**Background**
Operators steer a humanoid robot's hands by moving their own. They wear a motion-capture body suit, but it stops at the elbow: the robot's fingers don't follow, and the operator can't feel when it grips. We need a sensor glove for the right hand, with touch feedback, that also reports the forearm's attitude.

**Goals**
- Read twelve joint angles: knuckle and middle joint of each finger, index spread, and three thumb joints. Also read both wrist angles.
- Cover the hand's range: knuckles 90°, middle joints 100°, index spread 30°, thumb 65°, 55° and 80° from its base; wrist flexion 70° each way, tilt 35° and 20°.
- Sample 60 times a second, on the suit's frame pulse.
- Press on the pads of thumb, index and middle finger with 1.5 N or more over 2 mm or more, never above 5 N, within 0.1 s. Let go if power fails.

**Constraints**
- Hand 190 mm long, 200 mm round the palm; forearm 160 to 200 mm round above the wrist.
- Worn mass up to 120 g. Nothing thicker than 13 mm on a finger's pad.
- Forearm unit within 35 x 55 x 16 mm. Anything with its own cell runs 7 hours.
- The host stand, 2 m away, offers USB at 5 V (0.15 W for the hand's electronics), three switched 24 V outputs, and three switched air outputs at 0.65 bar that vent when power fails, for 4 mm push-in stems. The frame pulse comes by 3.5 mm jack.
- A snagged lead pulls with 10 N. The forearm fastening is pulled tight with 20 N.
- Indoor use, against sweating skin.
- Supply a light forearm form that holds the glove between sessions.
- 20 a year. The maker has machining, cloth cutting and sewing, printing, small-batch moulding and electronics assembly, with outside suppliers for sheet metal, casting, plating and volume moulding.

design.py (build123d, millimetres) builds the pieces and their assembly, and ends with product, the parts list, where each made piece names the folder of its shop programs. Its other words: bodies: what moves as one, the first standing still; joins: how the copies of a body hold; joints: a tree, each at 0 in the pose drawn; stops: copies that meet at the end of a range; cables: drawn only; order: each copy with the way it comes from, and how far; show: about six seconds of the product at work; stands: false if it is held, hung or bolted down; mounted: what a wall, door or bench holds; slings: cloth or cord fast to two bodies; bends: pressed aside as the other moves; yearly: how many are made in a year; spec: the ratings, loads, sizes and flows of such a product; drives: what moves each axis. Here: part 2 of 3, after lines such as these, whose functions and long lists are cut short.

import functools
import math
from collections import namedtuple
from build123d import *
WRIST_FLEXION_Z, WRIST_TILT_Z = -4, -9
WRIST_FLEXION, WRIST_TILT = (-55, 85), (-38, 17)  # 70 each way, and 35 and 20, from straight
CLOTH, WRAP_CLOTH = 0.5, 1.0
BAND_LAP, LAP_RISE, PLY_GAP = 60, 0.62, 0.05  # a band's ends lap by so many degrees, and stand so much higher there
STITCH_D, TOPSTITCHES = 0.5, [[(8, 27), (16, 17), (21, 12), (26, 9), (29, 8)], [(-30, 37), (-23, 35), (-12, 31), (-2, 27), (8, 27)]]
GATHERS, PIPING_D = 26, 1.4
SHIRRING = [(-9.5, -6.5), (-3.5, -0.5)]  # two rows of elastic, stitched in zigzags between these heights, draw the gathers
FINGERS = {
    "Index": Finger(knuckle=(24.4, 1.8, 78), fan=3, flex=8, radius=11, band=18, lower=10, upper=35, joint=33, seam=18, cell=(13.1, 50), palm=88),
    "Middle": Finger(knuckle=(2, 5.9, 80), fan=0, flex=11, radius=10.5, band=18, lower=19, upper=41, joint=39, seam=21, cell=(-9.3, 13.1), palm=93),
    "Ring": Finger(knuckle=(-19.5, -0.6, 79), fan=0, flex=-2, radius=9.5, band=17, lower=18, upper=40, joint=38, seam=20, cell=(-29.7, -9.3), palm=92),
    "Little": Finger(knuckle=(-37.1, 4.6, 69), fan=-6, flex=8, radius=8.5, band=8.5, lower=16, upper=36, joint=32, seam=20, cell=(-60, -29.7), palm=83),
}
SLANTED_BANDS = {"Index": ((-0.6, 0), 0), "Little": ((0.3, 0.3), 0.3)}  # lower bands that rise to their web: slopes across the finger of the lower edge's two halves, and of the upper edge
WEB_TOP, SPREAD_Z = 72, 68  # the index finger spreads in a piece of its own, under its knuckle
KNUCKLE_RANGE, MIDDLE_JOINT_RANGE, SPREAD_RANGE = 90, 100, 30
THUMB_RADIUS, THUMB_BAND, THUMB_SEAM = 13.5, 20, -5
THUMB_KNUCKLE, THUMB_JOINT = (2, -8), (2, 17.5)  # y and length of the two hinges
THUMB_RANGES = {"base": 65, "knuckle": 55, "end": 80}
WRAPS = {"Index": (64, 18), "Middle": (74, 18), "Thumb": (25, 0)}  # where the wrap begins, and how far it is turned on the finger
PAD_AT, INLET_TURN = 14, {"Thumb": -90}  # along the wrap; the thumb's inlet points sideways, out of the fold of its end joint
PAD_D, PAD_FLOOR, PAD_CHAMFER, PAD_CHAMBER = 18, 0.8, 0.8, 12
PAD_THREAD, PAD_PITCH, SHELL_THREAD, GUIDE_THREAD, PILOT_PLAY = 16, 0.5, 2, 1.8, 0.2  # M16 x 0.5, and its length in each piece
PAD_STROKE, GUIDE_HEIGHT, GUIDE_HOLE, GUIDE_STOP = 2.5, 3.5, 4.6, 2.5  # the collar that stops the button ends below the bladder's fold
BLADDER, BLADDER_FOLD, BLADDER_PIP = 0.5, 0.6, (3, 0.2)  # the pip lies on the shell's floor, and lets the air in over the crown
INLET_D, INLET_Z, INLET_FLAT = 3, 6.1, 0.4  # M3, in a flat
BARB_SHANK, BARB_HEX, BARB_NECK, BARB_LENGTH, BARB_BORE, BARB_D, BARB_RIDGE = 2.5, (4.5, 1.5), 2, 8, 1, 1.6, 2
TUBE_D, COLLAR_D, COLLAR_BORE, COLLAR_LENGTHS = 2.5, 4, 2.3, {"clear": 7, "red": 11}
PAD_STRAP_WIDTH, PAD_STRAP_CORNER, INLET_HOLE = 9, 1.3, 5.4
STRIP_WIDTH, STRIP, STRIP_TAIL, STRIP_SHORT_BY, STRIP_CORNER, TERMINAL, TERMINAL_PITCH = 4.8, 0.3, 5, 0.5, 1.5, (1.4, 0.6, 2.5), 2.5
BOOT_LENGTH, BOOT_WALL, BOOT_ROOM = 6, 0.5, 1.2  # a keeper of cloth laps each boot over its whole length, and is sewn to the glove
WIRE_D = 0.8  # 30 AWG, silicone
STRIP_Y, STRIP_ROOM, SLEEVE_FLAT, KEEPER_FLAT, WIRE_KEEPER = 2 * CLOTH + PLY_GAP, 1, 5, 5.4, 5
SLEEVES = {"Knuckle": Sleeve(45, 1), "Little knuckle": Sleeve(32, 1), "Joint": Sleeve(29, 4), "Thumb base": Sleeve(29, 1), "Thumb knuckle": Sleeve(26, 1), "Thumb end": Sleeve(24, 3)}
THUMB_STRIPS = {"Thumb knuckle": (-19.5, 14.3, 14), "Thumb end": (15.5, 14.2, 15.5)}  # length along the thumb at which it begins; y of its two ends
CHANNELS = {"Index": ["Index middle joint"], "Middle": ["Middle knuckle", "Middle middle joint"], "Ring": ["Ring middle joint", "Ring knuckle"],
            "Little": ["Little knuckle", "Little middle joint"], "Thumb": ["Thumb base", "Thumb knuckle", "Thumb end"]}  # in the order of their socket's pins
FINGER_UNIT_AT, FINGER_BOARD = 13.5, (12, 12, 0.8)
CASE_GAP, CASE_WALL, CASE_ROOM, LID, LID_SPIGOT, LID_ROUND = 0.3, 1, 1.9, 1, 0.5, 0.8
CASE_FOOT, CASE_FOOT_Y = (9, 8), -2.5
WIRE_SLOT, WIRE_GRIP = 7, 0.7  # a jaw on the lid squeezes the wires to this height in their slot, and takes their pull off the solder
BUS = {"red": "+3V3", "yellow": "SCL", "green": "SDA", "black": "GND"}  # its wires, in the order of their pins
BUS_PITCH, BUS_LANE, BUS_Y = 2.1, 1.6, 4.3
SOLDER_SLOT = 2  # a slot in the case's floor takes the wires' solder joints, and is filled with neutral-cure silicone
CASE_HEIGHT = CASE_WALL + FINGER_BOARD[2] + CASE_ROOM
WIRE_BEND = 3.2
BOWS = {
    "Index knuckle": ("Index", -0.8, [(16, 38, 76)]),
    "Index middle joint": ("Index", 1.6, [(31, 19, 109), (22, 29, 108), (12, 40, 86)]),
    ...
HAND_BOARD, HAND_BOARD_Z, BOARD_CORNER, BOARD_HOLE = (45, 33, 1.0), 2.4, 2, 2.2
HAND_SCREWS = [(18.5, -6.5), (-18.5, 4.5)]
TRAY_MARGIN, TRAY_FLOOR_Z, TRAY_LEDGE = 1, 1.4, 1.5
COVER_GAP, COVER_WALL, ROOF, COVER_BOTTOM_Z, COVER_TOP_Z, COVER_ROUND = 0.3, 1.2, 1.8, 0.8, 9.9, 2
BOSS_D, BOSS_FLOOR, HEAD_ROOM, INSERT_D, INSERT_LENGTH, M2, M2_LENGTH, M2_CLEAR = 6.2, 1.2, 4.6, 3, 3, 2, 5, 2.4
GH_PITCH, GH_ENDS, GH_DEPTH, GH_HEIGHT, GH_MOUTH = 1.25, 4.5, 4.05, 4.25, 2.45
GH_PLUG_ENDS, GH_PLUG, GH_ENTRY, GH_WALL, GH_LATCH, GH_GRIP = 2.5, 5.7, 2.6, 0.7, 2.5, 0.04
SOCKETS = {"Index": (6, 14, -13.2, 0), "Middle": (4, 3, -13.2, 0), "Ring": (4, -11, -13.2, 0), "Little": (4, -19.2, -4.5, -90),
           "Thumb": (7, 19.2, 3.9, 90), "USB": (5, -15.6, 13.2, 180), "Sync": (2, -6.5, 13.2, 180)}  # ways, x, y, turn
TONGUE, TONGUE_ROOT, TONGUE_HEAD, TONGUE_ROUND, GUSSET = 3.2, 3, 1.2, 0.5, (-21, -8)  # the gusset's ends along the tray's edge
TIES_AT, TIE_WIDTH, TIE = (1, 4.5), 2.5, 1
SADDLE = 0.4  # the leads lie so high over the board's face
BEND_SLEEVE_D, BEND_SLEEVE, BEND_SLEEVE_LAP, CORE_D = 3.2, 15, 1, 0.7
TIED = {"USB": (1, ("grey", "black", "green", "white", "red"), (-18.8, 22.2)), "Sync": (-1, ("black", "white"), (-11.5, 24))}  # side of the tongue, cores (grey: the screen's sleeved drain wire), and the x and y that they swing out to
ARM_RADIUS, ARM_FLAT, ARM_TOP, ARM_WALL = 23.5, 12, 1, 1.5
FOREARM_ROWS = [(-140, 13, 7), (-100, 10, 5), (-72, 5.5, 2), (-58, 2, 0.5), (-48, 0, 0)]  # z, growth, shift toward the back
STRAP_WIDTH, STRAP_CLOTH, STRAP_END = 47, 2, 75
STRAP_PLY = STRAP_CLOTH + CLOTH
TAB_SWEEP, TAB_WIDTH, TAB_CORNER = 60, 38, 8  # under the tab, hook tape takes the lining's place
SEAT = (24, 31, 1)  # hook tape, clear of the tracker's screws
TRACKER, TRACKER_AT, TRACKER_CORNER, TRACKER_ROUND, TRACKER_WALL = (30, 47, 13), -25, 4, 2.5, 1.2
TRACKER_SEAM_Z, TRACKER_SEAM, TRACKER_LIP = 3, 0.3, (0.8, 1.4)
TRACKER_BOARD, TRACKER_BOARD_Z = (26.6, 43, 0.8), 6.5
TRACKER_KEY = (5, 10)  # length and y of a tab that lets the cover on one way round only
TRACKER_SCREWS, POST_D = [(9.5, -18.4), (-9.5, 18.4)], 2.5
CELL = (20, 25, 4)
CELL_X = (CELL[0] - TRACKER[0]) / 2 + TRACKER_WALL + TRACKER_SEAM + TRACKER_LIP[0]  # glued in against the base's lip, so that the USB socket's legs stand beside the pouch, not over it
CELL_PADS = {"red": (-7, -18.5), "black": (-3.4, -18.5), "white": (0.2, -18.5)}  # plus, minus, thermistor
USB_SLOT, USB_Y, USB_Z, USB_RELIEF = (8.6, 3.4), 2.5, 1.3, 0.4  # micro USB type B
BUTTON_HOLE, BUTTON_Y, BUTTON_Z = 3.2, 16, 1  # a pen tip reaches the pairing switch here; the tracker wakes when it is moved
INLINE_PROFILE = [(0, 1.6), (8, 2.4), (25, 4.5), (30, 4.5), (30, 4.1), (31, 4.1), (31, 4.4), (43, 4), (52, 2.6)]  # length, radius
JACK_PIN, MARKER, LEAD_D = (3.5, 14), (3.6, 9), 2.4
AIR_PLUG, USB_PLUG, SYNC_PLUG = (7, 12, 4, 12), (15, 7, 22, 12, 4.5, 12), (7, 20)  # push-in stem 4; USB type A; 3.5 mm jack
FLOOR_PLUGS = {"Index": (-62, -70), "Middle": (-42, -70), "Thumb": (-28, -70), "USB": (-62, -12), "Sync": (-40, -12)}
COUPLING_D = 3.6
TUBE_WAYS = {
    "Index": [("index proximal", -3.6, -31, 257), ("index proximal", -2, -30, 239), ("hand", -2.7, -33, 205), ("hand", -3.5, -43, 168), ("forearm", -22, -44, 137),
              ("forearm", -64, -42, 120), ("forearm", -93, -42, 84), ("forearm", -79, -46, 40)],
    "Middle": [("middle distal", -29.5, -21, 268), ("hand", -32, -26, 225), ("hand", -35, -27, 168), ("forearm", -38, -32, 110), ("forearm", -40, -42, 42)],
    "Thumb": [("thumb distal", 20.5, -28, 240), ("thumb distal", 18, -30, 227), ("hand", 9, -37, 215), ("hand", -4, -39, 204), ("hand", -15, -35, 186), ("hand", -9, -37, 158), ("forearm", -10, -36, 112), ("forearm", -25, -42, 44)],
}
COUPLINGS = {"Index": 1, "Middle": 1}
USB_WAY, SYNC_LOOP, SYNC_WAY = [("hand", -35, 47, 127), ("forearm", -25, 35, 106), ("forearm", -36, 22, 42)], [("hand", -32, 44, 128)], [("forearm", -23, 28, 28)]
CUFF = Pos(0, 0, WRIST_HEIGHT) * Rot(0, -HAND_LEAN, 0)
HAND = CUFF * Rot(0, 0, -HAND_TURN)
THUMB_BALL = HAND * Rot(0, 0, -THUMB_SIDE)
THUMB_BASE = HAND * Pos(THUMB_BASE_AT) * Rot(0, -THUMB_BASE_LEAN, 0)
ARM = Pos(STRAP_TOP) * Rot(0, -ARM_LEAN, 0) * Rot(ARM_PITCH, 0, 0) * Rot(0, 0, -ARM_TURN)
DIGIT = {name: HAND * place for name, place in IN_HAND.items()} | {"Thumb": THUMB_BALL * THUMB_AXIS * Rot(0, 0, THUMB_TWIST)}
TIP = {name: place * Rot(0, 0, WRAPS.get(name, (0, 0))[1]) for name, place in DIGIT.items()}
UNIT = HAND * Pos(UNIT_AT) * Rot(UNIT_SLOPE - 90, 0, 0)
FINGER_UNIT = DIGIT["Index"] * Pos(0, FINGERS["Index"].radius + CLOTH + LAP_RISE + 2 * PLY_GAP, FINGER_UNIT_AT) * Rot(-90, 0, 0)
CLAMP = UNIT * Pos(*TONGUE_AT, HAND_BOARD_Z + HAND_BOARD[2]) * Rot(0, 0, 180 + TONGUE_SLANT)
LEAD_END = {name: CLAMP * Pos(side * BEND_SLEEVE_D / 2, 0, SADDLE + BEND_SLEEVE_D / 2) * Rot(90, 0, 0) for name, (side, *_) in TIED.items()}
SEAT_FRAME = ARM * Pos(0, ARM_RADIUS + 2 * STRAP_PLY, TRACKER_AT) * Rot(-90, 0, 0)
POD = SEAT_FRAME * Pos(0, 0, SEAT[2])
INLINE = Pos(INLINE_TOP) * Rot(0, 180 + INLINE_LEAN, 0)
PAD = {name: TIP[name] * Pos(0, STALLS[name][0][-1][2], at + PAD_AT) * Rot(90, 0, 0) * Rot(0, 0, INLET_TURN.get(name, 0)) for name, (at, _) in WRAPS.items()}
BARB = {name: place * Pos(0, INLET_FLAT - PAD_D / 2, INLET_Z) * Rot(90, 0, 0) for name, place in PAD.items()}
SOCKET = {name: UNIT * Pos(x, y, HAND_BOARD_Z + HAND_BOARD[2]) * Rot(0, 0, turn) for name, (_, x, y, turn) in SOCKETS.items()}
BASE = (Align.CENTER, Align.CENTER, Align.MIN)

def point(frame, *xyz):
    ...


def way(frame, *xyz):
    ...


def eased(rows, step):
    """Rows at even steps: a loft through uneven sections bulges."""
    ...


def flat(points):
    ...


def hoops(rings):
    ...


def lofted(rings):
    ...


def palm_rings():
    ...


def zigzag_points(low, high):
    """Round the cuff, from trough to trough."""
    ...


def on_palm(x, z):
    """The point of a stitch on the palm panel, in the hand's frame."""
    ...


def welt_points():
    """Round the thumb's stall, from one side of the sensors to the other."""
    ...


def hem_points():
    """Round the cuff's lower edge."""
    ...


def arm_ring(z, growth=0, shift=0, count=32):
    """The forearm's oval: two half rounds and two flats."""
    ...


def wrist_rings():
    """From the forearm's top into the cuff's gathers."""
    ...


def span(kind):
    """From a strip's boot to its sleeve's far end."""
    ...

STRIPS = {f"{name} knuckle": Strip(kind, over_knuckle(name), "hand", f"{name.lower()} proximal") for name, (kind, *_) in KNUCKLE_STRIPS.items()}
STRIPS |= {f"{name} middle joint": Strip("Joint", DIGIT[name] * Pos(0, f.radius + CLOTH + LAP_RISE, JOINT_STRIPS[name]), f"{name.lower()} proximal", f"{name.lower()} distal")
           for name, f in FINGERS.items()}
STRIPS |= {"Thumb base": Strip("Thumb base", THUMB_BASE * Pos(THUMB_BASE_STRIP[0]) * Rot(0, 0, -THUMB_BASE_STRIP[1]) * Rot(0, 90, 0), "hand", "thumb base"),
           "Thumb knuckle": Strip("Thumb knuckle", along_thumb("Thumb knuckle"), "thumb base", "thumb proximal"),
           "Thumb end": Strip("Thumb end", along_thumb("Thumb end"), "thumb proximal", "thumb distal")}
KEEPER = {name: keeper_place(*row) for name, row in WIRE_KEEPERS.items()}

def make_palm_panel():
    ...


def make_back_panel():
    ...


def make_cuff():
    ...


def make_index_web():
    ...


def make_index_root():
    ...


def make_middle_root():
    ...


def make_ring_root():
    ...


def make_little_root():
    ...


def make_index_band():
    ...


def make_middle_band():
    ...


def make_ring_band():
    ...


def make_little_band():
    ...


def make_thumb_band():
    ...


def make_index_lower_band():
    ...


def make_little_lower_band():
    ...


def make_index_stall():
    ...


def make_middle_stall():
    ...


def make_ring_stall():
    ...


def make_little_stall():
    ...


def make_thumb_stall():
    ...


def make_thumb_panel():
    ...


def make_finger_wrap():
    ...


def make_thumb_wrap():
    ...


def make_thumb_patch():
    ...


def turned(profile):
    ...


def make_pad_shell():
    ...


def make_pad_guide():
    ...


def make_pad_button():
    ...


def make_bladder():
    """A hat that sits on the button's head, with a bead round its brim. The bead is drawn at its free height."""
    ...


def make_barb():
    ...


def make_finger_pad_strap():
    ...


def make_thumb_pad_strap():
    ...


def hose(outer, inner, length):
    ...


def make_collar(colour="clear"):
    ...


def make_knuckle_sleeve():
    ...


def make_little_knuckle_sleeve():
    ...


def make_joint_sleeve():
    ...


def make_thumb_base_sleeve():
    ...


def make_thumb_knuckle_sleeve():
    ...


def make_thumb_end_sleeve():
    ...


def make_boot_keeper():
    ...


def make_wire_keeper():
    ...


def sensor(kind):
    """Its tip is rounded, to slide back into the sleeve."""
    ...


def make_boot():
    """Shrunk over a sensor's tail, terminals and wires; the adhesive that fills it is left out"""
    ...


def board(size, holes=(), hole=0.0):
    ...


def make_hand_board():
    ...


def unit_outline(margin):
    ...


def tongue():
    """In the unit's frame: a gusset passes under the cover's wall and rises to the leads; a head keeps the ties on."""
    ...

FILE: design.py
def make_cable_tie():
    """Drawn tight round the tongue and both leads, and cut off; without its head"""
    with BuildSketch(Plane.XZ) as bundle:
        with Locations((0, SADDLE + BEND_SLEEVE_D / 2)):
            SlotCenterToCenter(BEND_SLEEVE_D, BEND_SLEEVE_D)
            Rectangle(2 * BEND_SLEEVE_D, TONGUE + BEND_SLEEVE_D / 2, align=(Align.CENTER, Align.MAX))
    with BuildPart() as tie:
        with BuildSketch(Plane.XZ):
            add(bundle.sketch_local)
            offset(amount=TIE)
            add(bundle.sketch_local, mode=Mode.SUBTRACT)
        extrude(amount=TIE_WIDTH)
    return tie.part


def make_bend_sleeve():
    return hose(BEND_SLEEVE_D, LEAD_D, BEND_SLEEVE)


def make_board_tray():
    with BuildPart() as tray:
        with BuildSketch(Plane.XY.offset(HAND_BOARD_Z)):
            unit_outline(TRAY_MARGIN)
        extrude(amount=-10)
        with BuildSketch(Plane.XY.offset(TRAY_FLOOR_Z)):
            unit_outline(-TRAY_LEDGE)
            with Locations(*HAND_SCREWS):
                Circle(BOSS_D / 2, mode=Mode.SUBTRACT)
        extrude(amount=HAND_BOARD_Z, mode=Mode.SUBTRACT)
        add(tongue())
        add(lofted([[point(UNIT.inverse() * HAND, p) for p in r] for r in palm_rings()]), mode=Mode.SUBTRACT)  # saddle for the back of the hand
        with Locations(*((x, y, HAND_BOARD_Z) for x, y in HAND_SCREWS)):
            Hole(INSERT_D / 2, 10)
    return tray.part


def gh_width(ways):
    return GH_PITCH * (ways - 1) + GH_ENDS


def make_board_cover():
    inside, board_top = TRAY_MARGIN + COVER_GAP, HAND_BOARD_Z + HAND_BOARD[2]
    with BuildPart() as cover:
        with BuildSketch(Plane.XY.offset(COVER_BOTTOM_Z)):
            unit_outline(inside + COVER_WALL)
        extrude(amount=COVER_TOP_Z - COVER_BOTTOM_Z)
        fillet(cover.edges().group_by(Axis.Z)[-1], COVER_ROUND)
        with BuildSketch():
            unit_outline(inside)
        extrude(amount=COVER_TOP_Z - ROOF, mode=Mode.SUBTRACT)
        with Locations(*((x, y, board_top) for x, y in HAND_SCREWS)):
            Cylinder(BOSS_D / 2, COVER_TOP_Z - ROOF - board_top, align=BASE)
        with Locations(*((x, y, COVER_TOP_Z) for x, y in HAND_SCREWS)):
            CounterBoreHole(M2_CLEAR / 2, HEAD_ROOM / 2, COVER_TOP_Z - board_top - BOSS_FLOOR)
        for ways, x, y, turn in SOCKETS.values():  # a notch for each plug
            with Locations(Pos(x, y, 0) * Rot(0, 0, turn)):
                Box(gh_width(ways) - COVER_GAP, 8, board_top + GH_HEIGHT + COVER_GAP, align=(Align.CENTER, Align.MAX, Align.MIN), mode=Mode.SUBTRACT)
    return cover.part


def gh_plug(ways, grip=GH_GRIP):
    with BuildPart() as plug:
        with Locations((0, GH_ENTRY - GH_MOUTH, GH_WALL)):
            Box(GH_PITCH * (ways - 1) + GH_PLUG_ENDS + grip, GH_PLUG, GH_HEIGHT - 2 * GH_WALL, align=(Align.CENTER, Align.MAX, Align.MIN))
        chamfer(plug.edges().filter_by(Axis.Y).group_by(Axis.Z)[0], GH_WALL)  # the key
        with Locations((0, GH_ENTRY - GH_MOUTH - GH_PLUG, GH_HEIGHT - GH_WALL)):  # the latch's lever
            Box(GH_LATCH, GH_LATCH, GH_WALL, align=(Align.CENTER, Align.MIN, Align.MIN))
    return plug.part


def gh_socket(ways):
    with BuildPart() as socket:
        with Locations((0, -GH_MOUTH, 0)):
            Box(gh_width(ways), GH_DEPTH, GH_HEIGHT, align=(Align.CENTER, Align.MIN, Align.MIN))
        add(gh_plug(ways, 0), mode=Mode.SUBTRACT)
    return socket.part


def make_screw():
    """ISO 7045 M2 x 5."""
    return turned([(0, -M2_LENGTH), (M2 / 2, -M2_LENGTH), (M2 / 2, 0), (2, 0), (2, 0.7), (1.7, 1.2), (1.2, 1.6), (0, 1.6)])


def make_insert():
    return turned([(M2 / 2, 0), (M2 / 2, -INSERT_LENGTH), (INSERT_D / 2, -INSERT_LENGTH), (INSERT_D / 2, 0)])


# ---- Finger unit
def make_finger_board():
    return board(FINGER_BOARD)


def case_outline(margin):
    return RectangleRounded(FINGER_BOARD[0] + 2 * margin, FINGER_BOARD[1] + 2 * margin, BOARD_CORNER + margin)


def make_finger_case():
    radius = FINGERS["Index"].radius + CLOTH
    with BuildPart() as case:
        with BuildSketch():
            case_outline(CASE_GAP + CASE_WALL)
        extrude(amount=CASE_HEIGHT)
        with BuildSketch(Plane.XY.offset(CASE_WALL)):
            case_outline(CASE_GAP)
        extrude(amount=CASE_HEIGHT, mode=Mode.SUBTRACT)
        with Locations((0, FINGER_BOARD[1] / 2, CASE_WALL + FINGER_BOARD[2])):  # the wires' way out, sealed with silicone
            Box(WIRE_SLOT, 4 * CASE_WALL, CASE_ROOM, align=BASE, mode=Mode.SUBTRACT)
        with BuildSketch():
            with Locations((0, BUS_Y)):
                SlotCenterToCenter(BUS_PITCH * (len(BUS) - 1), SOLDER_SLOT)
        extrude(amount=CASE_WALL, mode=Mode.SUBTRACT)
        with Locations((0, CASE_FOOT_Y, 0)):  # a saddle for the band
            Box(*CASE_FOOT, CASE_WALL, align=(Align.CENTER, Align.CENTER, Align.MAX))
        with Locations((0, 0, -radius - PLY_GAP)):
            Cylinder(radius, 2 * FINGER_BOARD[1], rotation=(90, 0, 0), mode=Mode.SUBTRACT)
    return case.part


def make_finger_lid():
    with BuildPart() as lid:
        with BuildSketch():
            case_outline(CASE_GAP + CASE_WALL)
        extrude(amount=LID)
        fillet(lid.edges().group_by(Axis.Z)[-1], LID_ROUND)
        with BuildSketch():
            case_outline(0)
        extrude(amount=-LID_SPIGOT)
        with Locations((0, FINGER_BOARD[1] / 2, 0)):
            Box(WIRE_SLOT - 2 * CASE_GAP, CASE_GAP + CASE_WALL, CASE_ROOM - WIRE_GRIP, align=(Align.CENTER, Align.MIN, Align.MAX))
    return lid.part


# ---- Strap: once round the arm and over itself, from the back of the arm toward the thumb's side
def strap_turns(short_by=0):
    """Centre, inner radius of the lining, first angle and sweep of each turn; a flat lies before each."""
    half = ARM_FLAT / 2
    return [((half, 0), ARM_RADIUS, 90, 180), ((-half, STRAP_PLY / 2), ARM_RADIUS + STRAP_PLY / 2, -90, 180),
            ((half, 0), ARM_RADIUS + STRAP_PLY, 90, 180), ((-half, STRAP_PLY / 2), ARM_RADIUS + 1.5 * STRAP_PLY, -90, STRAP_END - short_by)]


def wound(inside, thickness, short_by=0):
    with BuildPart() as strap:
        with BuildSketch():
            with BuildLine():
                ends = []
                for out in (inside, inside + thickness):
                    first = last = Vector(-ARM_FLAT / 2, ARM_RADIUS + out)
                    for centre, radius, start, sweep in strap_turns(short_by):
                        arc = CenterArc(centre, radius + out, start, -sweep)
                        Line(last, arc @ 0)
                        last = arc @ 1
                    ends.append((first, last))
                for a, b in zip(*ends):
                    Line(a, b)
            make_face()
        extrude(amount=-STRAP_WIDTH, dir=(0, 0, 1))
    return strap.part


def make_strap():
    return wound(CLOTH, STRAP_CLOTH)


def make_strap_lining():
    return wound(0, CLOTH, TAB_SWEEP)


def make_strap_hook():
    """Hook tape under the strap's end, which grips the loop face of the turn below."""
    with BuildPart() as hook:
        with BuildSketch(Plane.XZ.rotated((0, 0, -TAB_SWEEP / 2))):
            with Locations((strap_turns()[-1][1], 0)):
                Rectangle(CLOTH, STRAP_WIDTH, align=Align.MIN)
        revolve(axis=Axis.Z, revolution_arc=TAB_SWEEP)
    return hook.part


def tab_size():
    """Inner radius and flat length of the pale tab that stiffens the strap's end."""
    radius = strap_turns()[-1][1] + STRAP_PLY
    return radius, math.radians(TAB_SWEEP) * (radius + CLOTH / 2)


def make_strap_tab():
    radius, length = tab_size()
    with BuildSketch() as pattern:
        RectangleRounded(length, TAB_WIDTH, TAB_CORNER, align=(Align.CENTER, Align.MIN))
    outline = flat(pattern.wire() @ (k / 60) for k in range(60))
    with BuildPart() as tab:
        add(lofted([[Vector(x, x * math.tan(u / (radius + CLOTH / 2)), z) for u, z in outline] for x in (radius / 2, 2 * radius)]))
        with Locations((0, 0, -TAB_WIDTH)):
            add(hose(2 * (radius + CLOTH), 2 * radius, 3 * TAB_WIDTH), mode=Mode.INTERSECT)
    return tab.part


def make_tracker_seat():
    with BuildPart() as seat:
        with BuildSketch():
            RectangleRounded(*SEAT[:2], TRACKER_CORNER)
        extrude(amount=SEAT[2])
    return seat.part


# ---- Tracker
def tracker_outline(inset=0.0):
    return RectangleRounded(TRACKER[0] - 2 * inset, TRACKER[1] - 2 * inset, TRACKER_CORNER - inset)


def make_tracker_base():
    lip, lip_height = TRACKER_LIP
    with BuildPart() as base:
        with BuildSketch():
            tracker_outline()
        extrude(amount=TRACKER_SEAM_Z)
        fillet(base.edges().group_by(Axis.Z)[0], TRACKER_WALL)
        with BuildSketch(Plane.XY.offset(TRACKER_SEAM_Z)):
            tracker_outline(TRACKER_WALL + TRACKER_SEAM)
        extrude(amount=lip_height)
        with BuildSketch(Plane.XY.offset(TRACKER_WALL)):
            tracker_outline(TRACKER_WALL + TRACKER_SEAM + lip)
        extrude(amount=TRACKER[2], mode=Mode.SUBTRACT)
        with Locations((-TRACKER[0] / 2, TRACKER_KEY[1], TRACKER_SEAM_Z)):
            Box(TRACKER_WALL + TRACKER_SEAM, TRACKER_KEY[0], lip_height, align=(Align.MIN, Align.CENTER, Align.MIN))
        with Locations(*((x, y, TRACKER_WALL) for x, y in TRACKER_SCREWS)):
            Cylinder(BOSS_D / 2, TRACKER_BOARD_Z - TRACKER_WALL, align=BASE)
        with Locations(*((-x, y, TRACKER_WALL) for x, y in TRACKER_SCREWS)):  # rests under the board's other corners
            Cylinder(POST_D / 2, TRACKER_BOARD_Z - TRACKER_WALL, align=BASE)
        with Locations(*(Pos(x, y, 0) * Rot(180, 0, 0) for x, y in TRACKER_SCREWS)):
            CounterBoreHole(M2_CLEAR / 2, HEAD_ROOM / 2, TRACKER_BOARD_Z - BOSS_FLOOR)
    return base.part


def make_tracker_cover():
    bottom, board_top, roof = TRACKER_SEAM_Z + TRACKER_SEAM, TRACKER_BOARD_Z + TRACKER_BOARD[2], TRACKER[2] - ROOF
    with BuildPart() as cover:
        with BuildSketch(Plane.XY.offset(bottom)):
            tracker_outline()
        extrude(amount=TRACKER[2] - bottom)
        fillet(cover.edges().group_by(Axis.Z)[-1], TRACKER_ROUND)
        with BuildSketch():
            tracker_outline(TRACKER_WALL)
        extrude(amount=roof, mode=Mode.SUBTRACT)
        with Locations(*((x, y, board_top) for x, y in TRACKER_SCREWS)):
            Cylinder(BOSS_D / 2, roof - board_top, align=BASE)
            Cylinder(INSERT_D / 2, roof - board_top, align=BASE, mode=Mode.SUBTRACT)
        with BuildSketch(Plane.YZ.offset(TRACKER[0] / 2)):
            with Locations((USB_Y, board_top + USB_Z)):
                RectangleRounded(*USB_SLOT, 1)
            with Locations((BUTTON_Y, board_top + BUTTON_Z)):
                Circle(BUTTON_HOLE / 2)
        extrude(amount=-2 * TRACKER_WALL, mode=Mode.SUBTRACT)
        with Locations((TRACKER[0] / 2 - TRACKER_WALL, USB_Y, 0)):  # lets the cover down past the socket's mouth
            Box(2 * USB_RELIEF, USB_SLOT[0], board_top + USB_Z, align=BASE, mode=Mode.SUBTRACT)
        with Locations((-TRACKER[0] / 2, TRACKER_KEY[1], bottom)):  # notch for the base's tab
            Box(3 * TRACKER_WALL, TRACKER_KEY[0] + 2 * TRACKER_SEAM, TRACKER_LIP[1], align=BASE, mode=Mode.SUBTRACT)
    return cover.part


def make_tracker_board():
    return board(TRACKER_BOARD, TRACKER_SCREWS, BOARD_HOLE)


def make_cell():
    with BuildPart() as cell:
        Box(*CELL, align=BASE)
        fillet(cell.edges().filter_by(Axis.Y), 1)
    return cell.part


# ---- Plugs on the leads
def make_inline_connector():
    return turned([(LEAD_D / 2, 0), *((r, z) for z, r in INLINE_PROFILE), (LEAD_D / 2, INLINE_PROFILE[-1][0])])


def make_marker():
    return hose(MARKER[0], LEAD_D, MARKER[1])


def make_air_plug():
    d, length, stem, reach = AIR_PLUG
    return turned([(BARB_BORE, 0), (d / 2, 0), (d / 2, length), (stem / 2, length), (stem / 2, length + reach), (BARB_BORE, length + reach)])


def make_usb_plug():
    with BuildPart() as plug:
        Box(*USB_PLUG[:3], align=BASE)
        fillet(plug.edges().filter_by(Axis.Z), 2)
        with Locations((0, 0, USB_PLUG[2])):
            Box(*USB_PLUG[3:], align=BASE)
    return plug.part


def make_sync_plug():
    (d, length), (pin, depth) = SYNC_PLUG, JACK_PIN
    return turned([(0, 0), (d / 3, 0), (d / 2, length / 3), (d / 2, length), (pin / 2, length), (pin / 2, length + depth), (0, length + depth)])


# ---- The arm form, which the strap and the cuff hold on to
def forearm_body(wall=0.0):
    with BuildPart() as arm:
        add(lofted([arm_ring(z, growth - wall, shift) for z, growth, shift in eased(FOREARM_ROWS, 8)]))
        extrude(Face(hoops([arm_ring(FOREARM_ROWS[-1][0], -wall)])[0]), amount=ARM_TOP - wall - FOREARM_ROWS[-1][0], dir=(0, 0, 1))
    return arm.part


def make_forearm():
    with BuildPart() as arm:
        add(forearm_body())
        add(forearm_body(ARM_WALL), mode=Mode.SUBTRACT)
        split(bisect_by=Plane(ARM.inverse()), keep=Keep.TOP)
    return arm.part


def make_wrist():
    with BuildPart() as wrist:
        add(lofted(wrist_rings()))
    return wrist.part


def band_places(name):
    """Of the plain bands."""
    f = FINGERS[name]
    return [DIGIT[name] * Pos(0, 0, length) for length in ((f.upper,) if name in SLANTED_BANDS else (f.lower, f.upper))]


def strap_place(name):
    return wrap_place(name) * Pos(0, 0, PAD_AT - PAD_STRAP_WIDTH / 2)


def strips_of(*kinds):
    return [name for name, strip in STRIPS.items() if strip.kind in kinds]


def sleeve_place(name):
    return STRIPS[name].place * Pos(0, 0, SLEEVES[STRIPS[name].kind].bare)


def wrap_place(name):
    return TIP[name] * Pos(0, 0, WRAPS[name][0])


def floor_place(name):
    return Pos(*FLOOR_PLUGS[name], AIR_PLUG[0] / 2) * Rot(90, 0, 0)


WORD = {7: "Seven", 6: "Six", 5: "Five", 4: "Four", 2: "Two"}
WAYS = {ways: [name for name, socket in SOCKETS.items() if socket[0] == ways] for ways in WORD}
TAB = ARM * Pos(*strap_turns()[-1][0], -(STRAP_WIDTH + TAB_WIDTH) / 2) * Rot(0, 0, TAB_SWEEP / 2 - STRAP_END - 90)

if __name__ == "__main__":
    finger_wrap, pad_shell, pad_guide, pad_button, bladder, barb, boot = make_finger_wrap(), make_pad_shell(), make_pad_guide(), make_pad_button(), make_bladder(), make_barb(), make_boot()
    assembly = Compound(children=[
        ARM * make_forearm(),  # Arm form-1
        CUFF * make_wrist(),  # Arm form wrist-1
        HAND * make_palm_panel(),  # Palm panel-1
        HAND * make_back_panel(),  # Back panel-1
        CUFF * make_cuff(),  # Cuff-1
        HAND * make_index_web(),  # Index web-1
        HAND * make_index_root(),  # Index root-1
        HAND * make_middle_root(),  # Middle root-1
        HAND * make_ring_root(),  # Ring root-1
        HAND * make_little_root(),  # Little root-1
        TIP["Index"] * make_index_stall(),  # Index stall-1
        TIP["Middle"] * make_middle_stall(),  # Middle stall-1
        TIP["Ring"] * make_ring_stall(),  # Ring stall-1
        TIP["Little"] * make_little_stall(),  # Little stall-1
        DIGIT["Index"] * Pos(0, 0, FINGERS["Index"].lower) * make_index_lower_band(),  # Index lower band-1
        DIGIT["Little"] * Pos(0, 0, FINGERS["Little"].lower) * make_little_lower_band(),  # Little lower band-1
        *[place * make_index_band() for place in band_places("Index")],  # Index band
        *[place * make_middle_band() for place in band_places("Middle")],  # Middle band
        *[place * make_ring_band() for place in band_places("Ring")],  # Ring band
        *[place * make_little_band() for place in band_places("Little")],  # Little band
        THUMB_BALL * make_thumb_panel(),  # Thumb panel-1
        CUFF * make_thumb_patch(),  # Thumb patch-1
        TIP["Thumb"] * make_thumb_stall(),  # Thumb stall-1
        DIGIT["Thumb"] * Pos(0, 0, -THUMB_BAND / 2) * Rot(0, 0, 90) * make_thumb_band(),  # Thumb band-1
        *[wrap_place(name) * finger_wrap for name in ("Index", "Middle")],  # Fingertip wrap
        wrap_place("Thumb") * make_thumb_wrap(),  # Thumb wrap-1
        *[strap_place(name) * make_finger_pad_strap() for name in ("Index", "Middle")],  # Finger pad strap
        strap_place("Thumb") * make_thumb_pad_strap(),  # Thumb pad strap-1
        *[place * pad_shell for place in PAD.values()],  # Pad shell
        *[place * pad_guide for place in PAD.values()],  # Pad guide
        *[place * pad_button for place in PAD.values()],  # Pad button
        *[place * bladder for place in PAD.values()],  # Bladder
        *[place * barb for place in BARB.values()],  # Barb
        *[BARB[name] * Pos(0, 0, BARB_HEX[1]) * make_collar() for name in ("Index", "Thumb")],  # Collar
        BARB["Middle"] * Pos(0, 0, BARB_HEX[1]) * make_collar("red"),  # Red collar-1
        *[sleeve_place(name) * make_knuckle_sleeve() for name in strips_of("Knuckle")],  # Knuckle sensor sleeve
        sleeve_place("Little knuckle") * make_little_knuckle_sleeve(),  # Little knuckle sensor sleeve-1
        *[sleeve_place(name) * make_joint_sleeve() for name in strips_of("Joint")],  # Joint sensor sleeve
        sleeve_place("Thumb base") * make_thumb_base_sleeve(),  # Thumb base sensor sleeve-1
        sleeve_place("Thumb knuckle") * make_thumb_knuckle_sleeve(),  # Thumb knuckle sensor sleeve-1
        sleeve_place("Thumb end") * make_thumb_end_sleeve(),  # Thumb end sensor sleeve-1
        *[STRIPS[name].place * sensor("Knuckle") for name in strips_of("Knuckle")],  # Long bend sensor
        *[STRIPS[name].place * sensor("Joint") for name in strips_of("Joint", "Little knuckle")],  # Short bend sensor
        STRIPS["Thumb base"].place * sensor("Thumb base"),  # Thumb base bend sensor-1
        *[STRIPS[name].place * sensor("Thumb end") for name in THUMB_STRIPS],  # Thumb bend sensor
        *[strip.place * boot for strip in STRIPS.values()],  # Terminal boot
        *[strip.place * Pos(0, 0, -BOOT_LENGTH) * make_boot_keeper() for strip in STRIPS.values()],  # Boot keeper
        *[place * make_wire_keeper() for place in KEEPER.values()],  # Wire keeper
        FINGER_UNIT * make_finger_case(),  # Finger case-1
        FINGER_UNIT * Pos(0, 0, CASE_WALL) * make_finger_board(),  # Finger board-1
        FINGER_UNIT * Pos(0, 0, CASE_HEIGHT) * make_finger_lid(),  # Finger case lid-1
        UNIT * make_board_tray(),  # Board tray-1
        UNIT * Pos(0, 0, HAND_BOARD_Z) * make_hand_board(),  # Hand board-1
        UNIT * make_board_cover(),  # Board cover-1
        *[UNIT * Pos(x, y, HAND_BOARD_Z) * make_insert() for x, y in HAND_SCREWS],  # Insert
        *[UNIT * Pos(x, y, HAND_BOARD_Z + HAND_BOARD[2] + BOSS_FLOOR) * make_screw() for x, y in HAND_SCREWS],  # Cover screw, thread lock
        *[CLAMP * Pos(0, -at, 0) * make_cable_tie() for at in TIES_AT],  # Cable tie
        *[place * Pos(0, 0, -BEND_SLEEVE_LAP) * make_bend_sleeve() for place in LEAD_END.values()],  # Bend sleeve
        *[SOCKET[name] * gh_socket(7) for name in WAYS[7]],  # Seven way socket
        *[SOCKET[name] * gh_socket(6) for name in WAYS[6]],  # Six way socket
        *[SOCKET[name] * gh_socket(5) for name in WAYS[5]],  # Five way socket
        *[SOCKET[name] * gh_socket(4) for name in WAYS[4]],  # Four way socket
        *[SOCKET[name] * gh_socket(2) for name in WAYS[2]],  # Two way socket
        *[SOCKET[name] * gh_plug(7) for name in WAYS[7]],  # Seven way plug
        *[SOCKET[name] * gh_plug(6) for name in WAYS[6]],  # Six way plug
        *[SOCKET[name] * gh_plug(5) for name in WAYS[5]],  # Five way plug
        *[SOCKET[name] * gh_plug(4) for name in WAYS[4]],  # Four way plug
        *[SOCKET[name] * gh_plug(2) for name in WAYS[2]],  # Two way plug
        ARM * make_strap(),  # Strap-1
        ARM * Pos(0, 0, ARM_TOP) * make_strap_lining(),  # Strap lining-1
        TAB * Pos(0, 0, (TAB_WIDTH - STRAP_WIDTH) / 2) * make_strap_hook(),  # Strap hook-1
        TAB * make_strap_tab(),  # Strap tab-1
        SEAT_FRAME * make_tracker_seat(),  # Tracker seat-1
        POD * make_tracker_base(),  # Tracker base-1
        POD * Pos(CELL_X, 0, TRACKER_WALL) * make_cell(),  # Tracker cell-1
        POD * Pos(0, 0, TRACKER_BOARD_Z) * make_tracker_board(),  # Tracker board-1
        POD * make_tracker_cover(),  # Tracker cover-1
        *[POD * Pos(x, y, TRACKER_BOARD_Z + TRACKER_BOARD[2]) * Rot(180, 0, 0) * make_insert() for x, y in TRACKER_SCREWS],  # Tracker insert
        *[POD * Pos(x, y, TRACKER_BOARD_Z - BOSS_FLOOR) * Rot(180, 0, 0) * make_screw() for x, y in TRACKER_SCREWS],  # Tracker screw, thread lock
        INLINE * make_inline_connector(),  # In-line connector-1
        INLINE * Pos(0, 0, INLINE_PROFILE[-1][0] + 1) * make_marker(),  # Lead marker-1
        *[floor_place(name) * make_air_plug() for name in WRAPS],  # Air plug
        floor_place("USB") * make_usb_plug(),  # USB plug-1
        floor_place("Sync") * make_sync_plug(),  # Sync plug-1
    ])


# ---- The product
def xyz(v):
    return [round(c, 3) for c in v]


def cloth(folder, colour="white"):
    return {"folder": folder, "material": "fabric", "finish": f"{colour} fabric"}


def bought(name, material, finish, grams, **more):
    return {"bought": name, "material": material, "finish": finish, "grams": grams, **more}


def bend_sensor(kind, grams):
    size = f"{STRIP_TAIL + span(kind) - STRIP_SHORT_BY} x {STRIP_WIDTH}"
    return bought(f"resistive bend sensor, printed to length, {size}, 30 to 90 kilohms, the joint's encoder", "PET", "#c8842c plastic", grams, flexible=True)


def thread(male, d, start, end):
    """Both of the pad's threads have the same pitch."""
    return {"male": male, "d": d, "pitch": PAD_PITCH, "from": xyz(start), "to": xyz(end)}


def numbered(piece, names):
    return {name: f"{piece}-{k + 1}" for k, name in enumerate(names)}


SENSOR = (numbered("Long bend sensor", strips_of("Knuckle")) | numbered("Short bend sensor", strips_of("Joint", "Little knuckle")) | numbered("Thumb bend sensor", THUMB_STRIPS)
          | {"Thumb base": "Thumb base bend sensor-1"})

SLEEVE = {name: copy for kind in SLEEVES for name, copy in numbered(f"{kind} sensor sleeve", strips_of(kind)).items()}
BOOT, BOOT_KEEPER = numbered("Terminal boot", STRIPS), numbered("Boot keeper", STRIPS)
KEEPER_COPY, LEAD_SLEEVE = numbered("Wire keeper", KEEPER), numbered("Bend sleeve", TIED)
BAND_COPIES = {name: (f"{name} lower band-1", f"{name} band-1") if name in SLANTED_BANDS else (f"{name} band-1", f"{name} band-2") for name in FINGERS}
STRAP_COPY = {"Index": "Finger pad strap-1", "Middle": "Finger pad strap-2", "Thumb": "Thumb pad strap-1"}
SOCKET_COPY = {name: copy for ways, names in WAYS.items() for name, copy in numbered(f"{WORD[ways]} way socket", names).items()}
PLUG_COPY = {name: copy.replace("socket", "plug") for name, copy in SOCKET_COPY.items()}
WRAP_COPY = {"Index": "Fingertip wrap-1", "Middle": "Fingertip wrap-2", "Thumb": "Thumb wrap-1"}
COLLAR_COPY = {"Index": "Collar-1", "Middle": "Red collar-1", "Thumb": "Collar-2"}
COVER_SCREWS, POD_SCREWS, POD_INSERTS, TIES = ([f"{piece}-{k}" for k in (1, 2)] for piece in ("Cover screw, thread lock", "Tracker screw, thread lock", "Tracker insert", "Cable tie"))
PAD_NUMBER = {name: k + 1 for k, name in enumerate(WRAPS)}

pieces = {
    "Arm form": {"folder": "arm_form", "material": "PA12", "finish": "#b9794b plastic"},
    "Arm form wrist": {"folder": "arm_wrist", "material": "foam", "finish": "#b9794b plastic"},
    **{name: cloth(name.lower().replace(" ", "_")) for name in ("Palm panel", "Back panel", "Cuff", "Index web", "Thumb panel", "Strap lining")},
    **{f"{name} root": cloth(f"{name.lower()}_root") for name in FINGERS},
    **{f"{name} {part}": cloth(f"{name.lower()}_{part}", colour) for name in DIGIT for part, colour in (("band", "black"), ("stall", "white"))},
    **{f"{name} lower band": cloth(f"{name.lower()}_lower_band", "black") for name in SLANTED_BANDS},
    "Thumb patch": cloth("thumb_patch", "black"),
    "Fingertip wrap": cloth("finger_wrap", "black"),
    "Thumb wrap": cloth("thumb_wrap", "black"),
    "Finger pad strap": cloth("finger_pad_strap", "black"),
    "Thumb pad strap": cloth("thumb_pad_strap", "black"),
    "Pad shell": {"folder": "pad_shell", "material": "aluminium 6061-T6", "finish": "aluminium",
                  "threads": [thread(False, PAD_THREAD, (0, 0, 0), (0, 0, SHELL_THREAD)), thread(False, INLET_D, (0, INLET_FLAT - PAD_D / 2, INLET_Z), (0, -PAD_CHAMBER / 2, INLET_Z))]},
    "Pad guide": {"folder": "pad_guide", "material": "aluminium 6061-T6", "finish": "aluminium", "threads": [thread(True, PAD_THREAD, (0, 0, 0), (0, 0, GUIDE_THREAD))]},
    "Pad button": {"folder": "pad_button", "material": "acetal (POM)", "finish": "white plastic"},
    "Bladder": {"folder": "bladder", "material": "silicone", "finish": "#d9d4c8 rubber"},
    "Barb": bought("hose barb M3 with thread sealant, two ridges, for polyurethane tube 2.5 x 1.5", "brass", "brass", 0.47, threads=[thread(True, INLET_D, (0, 0, 0), (0, 0, -BARB_SHANK))]),
    "Collar": bought(f"silicone sleeve 4 x 2.3, {COLLAR_LENGTHS['clear']} long", "silicone", "clear", 0.07),
    "Red collar": bought(f"silicone sleeve 4 x 2.3, {COLLAR_LENGTHS['red']} long", "silicone", "#e02a14 rubber", 0.11),
    **{f"{kind} sensor sleeve": cloth(f"{kind.lower().replace(' ', '_')}_sleeve", "white" if kind == "Thumb base" else "black") for kind in SLEEVES},
    "Boot keeper": cloth("boot_keeper", "black"),
    "Wire keeper": cloth("wire_keeper"),
    "Long bend sensor": bend_sensor("Knuckle", 0.15),
    "Short bend sensor": bend_sensor("Joint", 0.11),
    "Thumb base bend sensor": bend_sensor("Thumb base", 0.1),
    "Thumb bend sensor": bend_sensor("Thumb end", 0.09),
    "Terminal boot": bought(f"adhesive-lined PVC heat-shrink sleeve 4.8, {BOOT_LENGTH} long", "PVC", "black plastic", 0.05),
    "Finger case": {"folder": "finger_case", "material": "PA12", "finish": "black plastic"},
    "Finger board": {"folder": "finger_board", "material": "FR4", "finish": "green"},
    "Finger case lid": {"folder": "finger_lid", "material": "PA12", "finish": "black plastic"},
    "Board tray": {"folder": "board_tray", "material": "PA12", "finish": "white plastic"},
    "Hand board": {"folder": "hand_board", "material": "FR4", "finish": "green"},
    "Board cover": {"folder": "board_cover", "material": "PA12", "finish": "white plastic"},
    **{name: {"bought": f"INSERT M{M2}x{INSERT_LENGTH}"} for name in ("Insert", "Tracker insert")},
    **{f"{name} screw, thread lock": {"bought": f"ISO7045 M{M2}x{M2_LENGTH}"} for name in ("Cover", "Tracker")},
    "Cable tie": bought("cable tie 2.5 x 100", "PA6", "white plastic", 0.08),
    "Bend sleeve": bought(f"adhesive-lined PVC heat-shrink sleeve 3.2, {BEND_SLEEVE} long", "PVC", "white plastic", 0.08, flexible=True),
    **{f"{word} way socket": bought(f"JST GH socket SM0{ways}B-GHS-TB, {ways} pins, 1 A", "PA6", "#e8e0cc plastic", 0.04 * ways) for ways, word in WORD.items()},
    **{f"{word} way plug": bought(f"JST GH plug GHR-0{ways}V-S, {ways} pins, 1 A", "PA6", "white plastic", 0.03 * ways) for ways, word in WORD.items()},
    "Strap": cloth("strap", "black"),
    "Strap hook": cloth("strap_hook", "black"),
    "Strap tab": cloth("strap_tab", "#a9a08a"),
    "Tracker seat": cloth("tracker_seat", "black"),
    "Tracker base": {"folder": "tracker_base", "material": "PA12", "finish": "#f2560f plastic"},
    "Tracker cover": {"folder": "tracker_cover", "material": "PA12", "finish": "#f2560f plastic"},
    "Tracker board": {"folder": "tracker_board", "material": "FR4", "finish": "green"},
    "Tracker cell": bought("lithium polymer cell 402025, 3.7 V 0.15 Ah, three wires, with protection circuit and 10 k thermistor", "aluminium", "aluminium", 3.8),
    "In-line connector": bought("in-line 3.5 mm jack connector, mated, on its lead", "PVC", "black plastic", 7),
    "Lead marker": bought("cable marker sleeve 3.6 x 9", "PVC", "#5fc4a4 plastic", 0.1),
    "Air plug": bought("push-in air plug, 4 mm stem to tube 2.5", "PP", "white plastic", 0.6),
    "USB plug": bought("USB type A plug, 5 V 0.5 A", "PVC", "grey plastic", 6),
    "Sync plug": bought("3.5 mm jack plug, moulded", "PVC", "black plastic", 3),
}

bodies = {
    "forearm": ["Arm form-1"],
    "wrist": ["Arm form wrist-1", "Cuff-1"],
    "hand": ["Palm panel-1", "Back panel-1", "Board tray-1", "Hand board-1", "Board cover-1", "Insert-1", "Insert-2", *COVER_SCREWS, *TIES, *LEAD_SLEEVE.values(),
             *KEEPER_COPY.values(), *SOCKET_COPY.values(), *PLUG_COPY.values()],
    "index web": ["Index web-1"],
    "thumb base": ["Thumb panel-1", "Thumb patch-1"],
    "thumb proximal": ["Thumb band-1"],
    "thumb distal": ["Thumb stall-1"],
}
joins = [
    # The panels are cut with an allowance, and flatlocked: the machine trims it off as it joins them edge to edge. The stitches of these seams aren't drawn
    ["Palm panel-1", "Back panel-1", "sew"], ["Cuff-1", "Palm panel-1", "sew"], ["Cuff-1", "Back panel-1", "sew"],
    ["Thumb panel-1", "Palm panel-1", "sew"], ["Thumb panel-1", "Back panel-1", "sew"], ["Thumb patch-1", "Thumb panel-1", "sew"], ["Thumb band-1", "Thumb panel-1", "sew"],
    ["Thumb stall-1", "Thumb band-1", "sew"], ["Index root-1", "Index web-1", "sew"],
    ["Cuff-1", "Arm form wrist-1", "press"],  # the elastic gathers are stretched round the wrist
    ["Arm form wrist-1", "Arm form-1", "glue"], ["Board tray-1", "Back panel-1", "glue"], ["Tracker cell-1", "Tracker base-1", "glue"], ["Tracker base-1", "Tracker seat-1", "glue"],
    ["Insert-1", "Board tray-1", "press"], ["Insert-2", "Board tray-1", "press"], *([copy, "Tracker cover-1", "press"] for copy in POD_INSERTS),  # knurled, and set in hot
    *([copy, "Hand board-1", "solder"] for copy in SOCKET_COPY.values()), *([copy, held, "tie"] for copy in TIES for held in ("Board tray-1", *LEAD_SLEEVE.values())),
    *([copy, "Back panel-1", "sew"] for copy in KEEPER_COPY.values()),  # the stitches close each keeper tight on its wires
    ["Finger case-1", "Index lower band-1", "glue"], ["Finger board-1", "Finger case-1", "glue"], ["Finger case lid-1", "Finger case-1", "glue"],
    *([PLUG_COPY[name], copy, "press"] for name, copy in SOCKET_COPY.items()),  # each plug is held by its own latch
    ["Strap-1", "Strap lining-1", "sew"], ["Strap hook-1", "Strap-1", "sew"], ["Strap tab-1", "Strap-1", "sew"],
    ["Strap lining-1", "Arm form-1", "tie"],  # the strap is wound on, and its hook tape holds it shut
    ["Tracker seat-1", "Strap-1", "sew"],
]


def hinge(name, on, moves, at, axis, low, high, flexes):
    """A joint of the wearer's hand, at which the cloth bends."""
    return {"name": name, "type": "hinge", "on": on, "moves": moves, "at": xyz(at), "axis": xyz(axis), "range": [low, high], "flexes": flexes, "holds_by": "hand"}


ACROSS, DORSAL, ALONG = way(HAND, 1, 0, 0), way(HAND, 0, 1, 0), way(HAND, 0, 0, 1)
THUMB_ACROSS = way(DIGIT["Thumb"], 1, 0, 0)
# The fingers' end joints, the second axis of the thumb's base, and the spread of all but the index finger have no sensor; the cloth gives there too, but they aren't listed
joints = [
    hinge("wrist tilt", "forearm", "wrist", point(HAND, 0, 0, WRIST_TILT_Z), DORSAL, *WRIST_TILT, "Arm form wrist-1"),
    hinge("wrist flexion", "wrist", "hand", point(HAND, 0, 0, WRIST_FLEXION_Z), ACROSS, *WRIST_FLEXION, "Cuff-1"),
    hinge("thumb base", "hand", "thumb base", THUMB_BASE.position, way(THUMB_BASE, 0, 0, -1), 0, THUMB_RANGES["base"], "Thumb panel-1"),
    hinge("thumb knuckle", "thumb base", "thumb proximal", point(DIGIT["Thumb"], 0, *THUMB_KNUCKLE), THUMB_ACROSS, 0, THUMB_RANGES["knuckle"], "Thumb band-1"),
    hinge("thumb end", "thumb proximal", "thumb distal", point(DIGIT["Thumb"], 0, *THUMB_JOINT), THUMB_ACROSS, 0, THUMB_RANGES["end"], "Thumb stall-1"),
    hinge("index spread", "hand", "index web", point(HAND, *FINGERS["Index"].knuckle[:2], SPREAD_Z), DORSAL, 0, SPREAD_RANGE, "Index web-1"),
]
# Each root is also sewn to its neighbours, over the knuckles and through the webs, and the index root to the palm; these seams stretch, and aren't listed
for name, f in FINGERS.items():
    low, root_copy, tip, (lower, upper) = name.lower(), f"{name} root-1", f"{name} stall-1", BAND_COPIES[name]
    bodies[f"{low} proximal"], bodies[f"{low} distal"] = [root_copy, lower], [tip, upper]
    first = "Index web-1" if name == "Index" else root_copy
    joins += [[a, b, "sew"] for a, b in ((first, "Palm panel-1"), (first, "Back panel-1"), (tip, root_copy), (lower, tip), (upper, tip))]
    joints += [hinge(f"{low} knuckle", "index web" if name == "Index" else "hand", f"{low} proximal", DIGIT[name].position, ACROSS, -max(f.flex, 0), KNUCKLE_RANGE - f.flex, root_copy),
               hinge(f"{low} middle joint", f"{low} proximal", f"{low} distal", point(DIGIT[name], 0, 0, f.joint), way(DIGIT[name], 1, 0, 0), 0, MIDDLE_JOINT_RANGE, tip)]

# Each pad: 65 kPa on the bladder's working diameter of 9 gives 4.1 N, of which rolling the bladder (30 Shore A) takes 1.2 N at most; it fills in 64 ms.
# Vented, the fingertip pushes the button back until the bladder's pip lies on the shell. The bladder drives, between the shell and the button that stand under "by"
# Wrap, strap and pad come off the glove, and the guide unscrews for a new bladder. The elastic wrap is pulled over the strap, whose hooks hold its knit
drives, stops, flows = [], [], []
for name, k in PAD_NUMBER.items():
    low = name.lower()
    bodies[f"{low} distal"] += [WRAP_COPY[name], STRAP_COPY[name], f"Pad shell-{k}", f"Pad guide-{k}", f"Bladder-{k}", f"Barb-{k}", COLLAR_COPY[name]]
    bodies[f"{low} pad"] = [f"Pad button-{k}"]
    joins += [[STRAP_COPY[name], f"{name} stall-1", "tie"], [f"Pad shell-{k}", STRAP_COPY[name], "glue"], [WRAP_COPY[name], STRAP_COPY[name], "press"], [COLLAR_COPY[name], f"Barb-{k}", "press"]]
    joints.append({"name": f"{low} pad", "type": "slide", "on": f"{low} distal", "moves": f"{low} pad", "at": xyz(PAD[name].position), "axis": xyz(way(PAD[name], 0, 0, -1)), "range": [0, PAD_STROKE],
                   "holds_by": "load"})
    stops += [{"joint": f"{low} pad", "at": 0, "between": [f"Pad button-{k}", f"Bladder-{k}"]}, {"joint": f"{low} pad", "at": PAD_STROKE, "between": [f"Pad button-{k}", f"Pad guide-{k}"]}]
    drives.append({"joint": f"{low} pad", "by": [f"Pad shell-{k}", f"Pad button-{k}"], "rated": 2.1, "peak": 4.1, "speed": 40})
    flows.append({"of": "air", "bar": 0.65, "in": xyz(point(BARB[name], 0, 0, BARB_LENGTH - 0.5)), "out": xyz(point(PAD[name], 0, PAD_CHAMBER / 2 - BLADDER, INLET_Z)), "bore": 0.8})

bodies["index proximal"] += ["Finger case-1", "Finger board-1", "Finger case lid-1"]

# A strip slides in its sleeve, and is held by its boot, which is hot-glued into a sewn keeper; it peels out to change the strip.
# A sleeve that spans its joint is sewn on at both ends, and its lap with a stretch zigzag. The others are sewn on beyond the joint only; the thumb's end lies loose on the pad strap.
# Sleeve and strip are listed with the body beyond the joint
SEWN_TO = {"Thumb base": ("Back panel-1", "Thumb panel-1"), "Thumb knuckle": ("Thumb panel-1", "Thumb band-1"), "Thumb end": ("Thumb stall-1",)}
KEPT_ON = {"Thumb base": "Back panel-1", "Thumb knuckle": "Thumb patch-1", "Thumb end": "Thumb band-1"}
for name, (lower, upper) in BAND_COPIES.items():
    SEWN_TO |= {f"{name} knuckle": ("Back panel-1", lower), f"{name} middle joint": (upper,)}
    KEPT_ON |= {f"{name} knuckle": "Back panel-1", f"{name} middle joint": lower}
slings = []
for name, strip in STRIPS.items():
    bodies[strip.far] += [SLEEVE[name], SENSOR[name]]
    bodies[strip.lead] += [BOOT[name], BOOT_KEEPER[name]]
    joins += [[SLEEVE[name], copy, "sew"] for copy in SEWN_TO[name]] + [[BOOT_KEEPER[name], KEPT_ON[name], "sew"], [BOOT[name], SENSOR[name], "glue"], [BOOT[name], BOOT_KEEPER[name], "glue"]]
    slings += [[copy, strip.lead, strip.far] for copy in ((SLEEVE[name], SENSOR[name]) if len(SEWN_TO[name]) > 1 else (SENSOR[name],))]


def lead(d, finish, *points):
    """Points are (body, place) or (body, place, direction); without one, the lead runs from the point before toward the next."""
    through = []
    for k, (body, place, *direction) in enumerate(points):
        heading = direction[0] if direction else (points[k + 1][1] - place).normalized() + (place - points[k - 1][1]).normalized()
        through.append([body, xyz(place), xyz(heading.normalized())])
    return {"d": d, "finish": finish, "through": through}


def stitched(d, body, frame, points, closed=False):
    """A cord or thread that lies on the cloth."""
    line = [(body, point(frame, p)) for p in points]
    first = (*line[0], line[1][1] - line[-1 if closed else 0][1])
    return lead(d, "white fabric", first, *line[1:-1], *((line[-1], first) if closed else ((*line[-1], line[-1][1] - line[-2][1]),)))


def hanging(points):
    return [(body, Vector(*place)) for body, *place in points]


def at_plug(name, pin=None):
    """Where a wire enters a plug of the hand board; pins count from 0."""
    x = 0 if pin is None else GH_PITCH * ((SOCKETS[name][0] - 1) / 2 - pin)
    return "hand", point(SOCKET[name], x, GH_ENTRY - GH_MOUTH - GH_PLUG, GH_HEIGHT / 2), way(SOCKET[name], 0, 1, 0)


def on_lead(name, length):
    """Along a lead, from the end of its jacket."""
    return "hand", point(LEAD_END[name], 0, 0, length), way(LEAD_END[name], 0, 0, 1)


def core(name, pin):
    """From the jacket's end, where the cores lie in a ring, out in a slack curve to the plug."""
    _, colours, (x, y) = TIED[name]
    across = (len(colours) - 1) / 2 - pin
    radius = CORE_D / 2 / math.sin(math.pi / len(colours))
    start = point(LEAD_END[name] * Rot(0, 0, 360 * across / len(colours)), 0, -radius, -BEND_SLEEVE_LAP)
    swing = point(UNIT, x - across * CORE_D, y - across * CORE_D / 2, HAND_BOARD_Z + HAND_BOARD[2] + GH_HEIGHT / 2)
    return lead(CORE_D, f"{colours[pin]} rubber", ("hand", start, way(LEAD_END[name], 0, 0, -1)), ("hand", swing), at_plug(name, pin))


def backward(body, place, direction):
    return body, place, -direction


def turned_up(end, toward):
    """Where a wire has made a quarter turn from this end, toward a point."""
    body, place, heading = end
    up = ((toward - place) - heading * (toward - place).dot(heading)).normalized()
    return body, place + (heading + up) * WIRE_BEND, up


def bow(name, start, lane):
    """From a sensor over its joints and through its keeper. The wires of one bow lie side by side, each in its lane."""
    keeper, middle, crests = BOWS[name]
    mouth, tail = (("hand", point(KEEPER[keeper], middle + lane * WIRE_D, STRIP_Y + STRIP_ROOM / 2, z), way(KEEPER[keeper], 0, 0, 1)) for z in (WIRE_KEEPER, 0))
    crests = [point(HAND, p) for p in crests]
    beside = (crests[-1] - mouth[1]).cross(start[1] - mouth[1]).normalized() * lane * WIRE_D
    points = [(start[0] if k < len(crests) - 1 else "hand", p + beside) for k, p in enumerate(crests)]
    return [turned_up(start, points[0][1]), *points, backward(*turned_up(mouth, points[-1][1])), backward(*mouth), backward(*tail)]


def on_floor(name):
    return "forearm", floor_place(name).position, way(floor_place(name), 0, 0, 1)


# Supply and signals
#   5 V, 30 mA, fused at 0.2 A: from the host, by the screened USB lead, to the hand board's five way socket; its regulator gives 3.3 V for controller, inertial chip, compass and dividers.
#   10 bend strips: a red wire from 3.3 V and a black one to a divider and an analogue input each, by the socket of their digit: seven ways for the thumb, six for the index finger, four for the others.
#   3.3 V, 2 mA, and the I2C bus: from the index socket by four wires to the finger board, which gives the index knuckle's flexion and spread.
#   60 Hz frame pulse: from the body suit, by the lead with the black in-line jack, to the sync socket.
#   Air, 65 kPa: from a fill valve and a normally open vent valve for each pad, by three polyurethane tubes 2.5 x 1.5, 95 Shore A. Pump, valves and stop button are in the air unit's own case.
#   3.7 V, 0.15 Ah: the tracker's cell feeds the tracker's board by a red and a black wire, and is charged with 0.1 A from its micro USB socket while the thermistor, on the white wire, allows it.
cables = []
for digit in DIGIT:
    for k, name in enumerate(CHANNELS[digit]):
        strip = STRIPS[name]
        for side, colour in ((1, "red"), (-1, "black")):
            start = (strip.lead, point(strip.place, side * TERMINAL_PITCH / 2, STRIP_Y + STRIP + TERMINAL[1] / 2, -STRIP_TAIL), way(strip.place, 0, 0, -1))
            cables.append(lead(WIRE_D, f"{colour} rubber", start, *(bow(name, start, side / 2) if name in BOWS else ()), at_plug(digit, 2 * k + (side < 0))))
for k, colour in enumerate(BUS):
    lane, z = (len(BUS) - 1) / 2 - k, CASE_WALL + FINGER_BOARD[2] + WIRE_D / 2
    pad, slot = (("index proximal", point(FINGER_UNIT, lane * pitch, y, z), way(FINGER_UNIT, 0, 1, 0))
                 for pitch, y in ((BUS_PITCH, BUS_Y), (BUS_LANE, FINGER_BOARD[1] / 2 + CASE_GAP + CASE_WALL)))
    cables.append(lead(WIRE_D, f"{colour} rubber", pad, slot, *bow("Index knuckle", slot, lane), at_plug("Index", 2 * len(CHANNELS["Index"]) + k)))
cables += [core(name, pin) for name in TIED for pin in range(SOCKETS[name][0])]
for name in WRAPS:
    tube_way = [(f"{name.lower()} distal", point(BARB[name], 0, 0, BARB_LENGTH), way(BARB[name], 0, 0, 1)), *hanging(TUBE_WAYS[name]), on_floor(name)]
    if name == "Middle":
        tube_way.insert(1, (tube_way[0][0], point(BARB[name], 0, 0, BARB_HEX[1] + COLLAR_LENGTHS["red"]), tube_way[0][2]))
    whole = lead(TUBE_D, "clear", *tube_way)
    if name in COUPLINGS:
        k = COUPLINGS[name]
        cables += [whole | {"through": whole["through"][:k + 1]}, {"d": COUPLING_D, "finish": "white plastic", "through": whole["through"][k:k + 2]}, whole | {"through": whole["through"][k + 1:]}]
    else:
        cables.append(whole)
for colour, (x, y) in CELL_PADS.items():
    cables.append(lead(WIRE_D, f"{colour} rubber", ("forearm", point(POD, x, -CELL[1] / 2, TRACKER_WALL + CELL[2] / 3), way(POD, 0, -1, 0)), ("forearm", point(POD, x, y, TRACKER_BOARD_Z), way(POD, 0, 0, 1))))
cables += [
    stitched(PIPING_D, "wrist", CUFF, hem_points(), closed=True),  # the piping cord round the cuff's hem
    *(stitched(STITCH_D, "wrist", CUFF, zigzag_points(*row), closed=True) for row in SHIRRING),
    *(stitched(STITCH_D, "hand", HAND, [on_palm(x, z) for x, z in row]) for row in TOPSTITCHES),
    stitched(PIPING_D, "thumb proximal", DIGIT["Thumb"], welt_points()),
    lead(LEAD_D, "#cfc6b4 rubber", *(on_lead("USB", z) for z in (-BEND_SLEEVE_LAP, BEND_SLEEVE - BEND_SLEEVE_LAP)), *hanging(USB_WAY), on_floor("USB")),
    lead(LEAD_D, "#cfc6b4 rubber", *(on_lead("Sync", z) for z in (-BEND_SLEEVE_LAP, BEND_SLEEVE - BEND_SLEEVE_LAP)), *hanging(SYNC_LOOP),
         *(("forearm", point(INLINE, 0, 0, z), way(INLINE, 0, 0, 1)) for z in (0, INLINE_PROFILE[-1][0] / 2, INLINE_PROFILE[-1][0] + MARKER[1])),
         *hanging(SYNC_WAY), on_floor("Sync")),
]


def put(copies, direction, travel):
    return {"put": copies if isinstance(copies, list) else [copies], "from": xyz(direction), "travel": travel}


def wind(copy):
    return {"put": [copy], "in_place": "wound"}


glove = [{"put": ["Back panel-1"]}, put("Palm panel-1", -DORSAL, 60), put("Cuff-1", -ALONG, 40), put("Thumb panel-1", way(THUMB_BALL, 1, 0, 0), 50)]
up = way(DIGIT["Thumb"], 0, 0, 1)
glove += [put("Thumb patch-1", way(CUFF, 1, -0.5, -0.5), 20), put("Thumb stall-1", up, 60), wind("Thumb band-1"), put("Index web-1", ALONG, 40)]
glove += [put(f"{name} root-1", ALONG, 60) for name in FINGERS]
for name, bands in BAND_COPIES.items():
    glove += [put(f"{name} stall-1", way(DIGIT[name], 0, 0, 1), 120), *map(wind, bands)]
for name, strip in STRIPS.items():
    glove += [*(put(copy[name], way(strip.place, 0, 1, 0), 30) for copy in (SLEEVE, BOOT_KEEPER)), *({"put": [copy[name]], "in_place": "threaded"} for copy in (SENSOR, BOOT))]
glove += [put(KEEPER_COPY[name], way(place, 0, 1, 0), 10) for name, place in KEEPER.items()]
OUT, OFF_FINGER = way(UNIT, 0, 0, 1), way(FINGER_UNIT, 0, 0, 1)
glove += [{"group": "finger unit", "steps": [{"put": ["Finger case-1"]}, put("Finger board-1", OFF_FINGER, 10), put("Finger case lid-1", OFF_FINGER, 10)]}, put("@finger unit", OFF_FINGER, 20)]
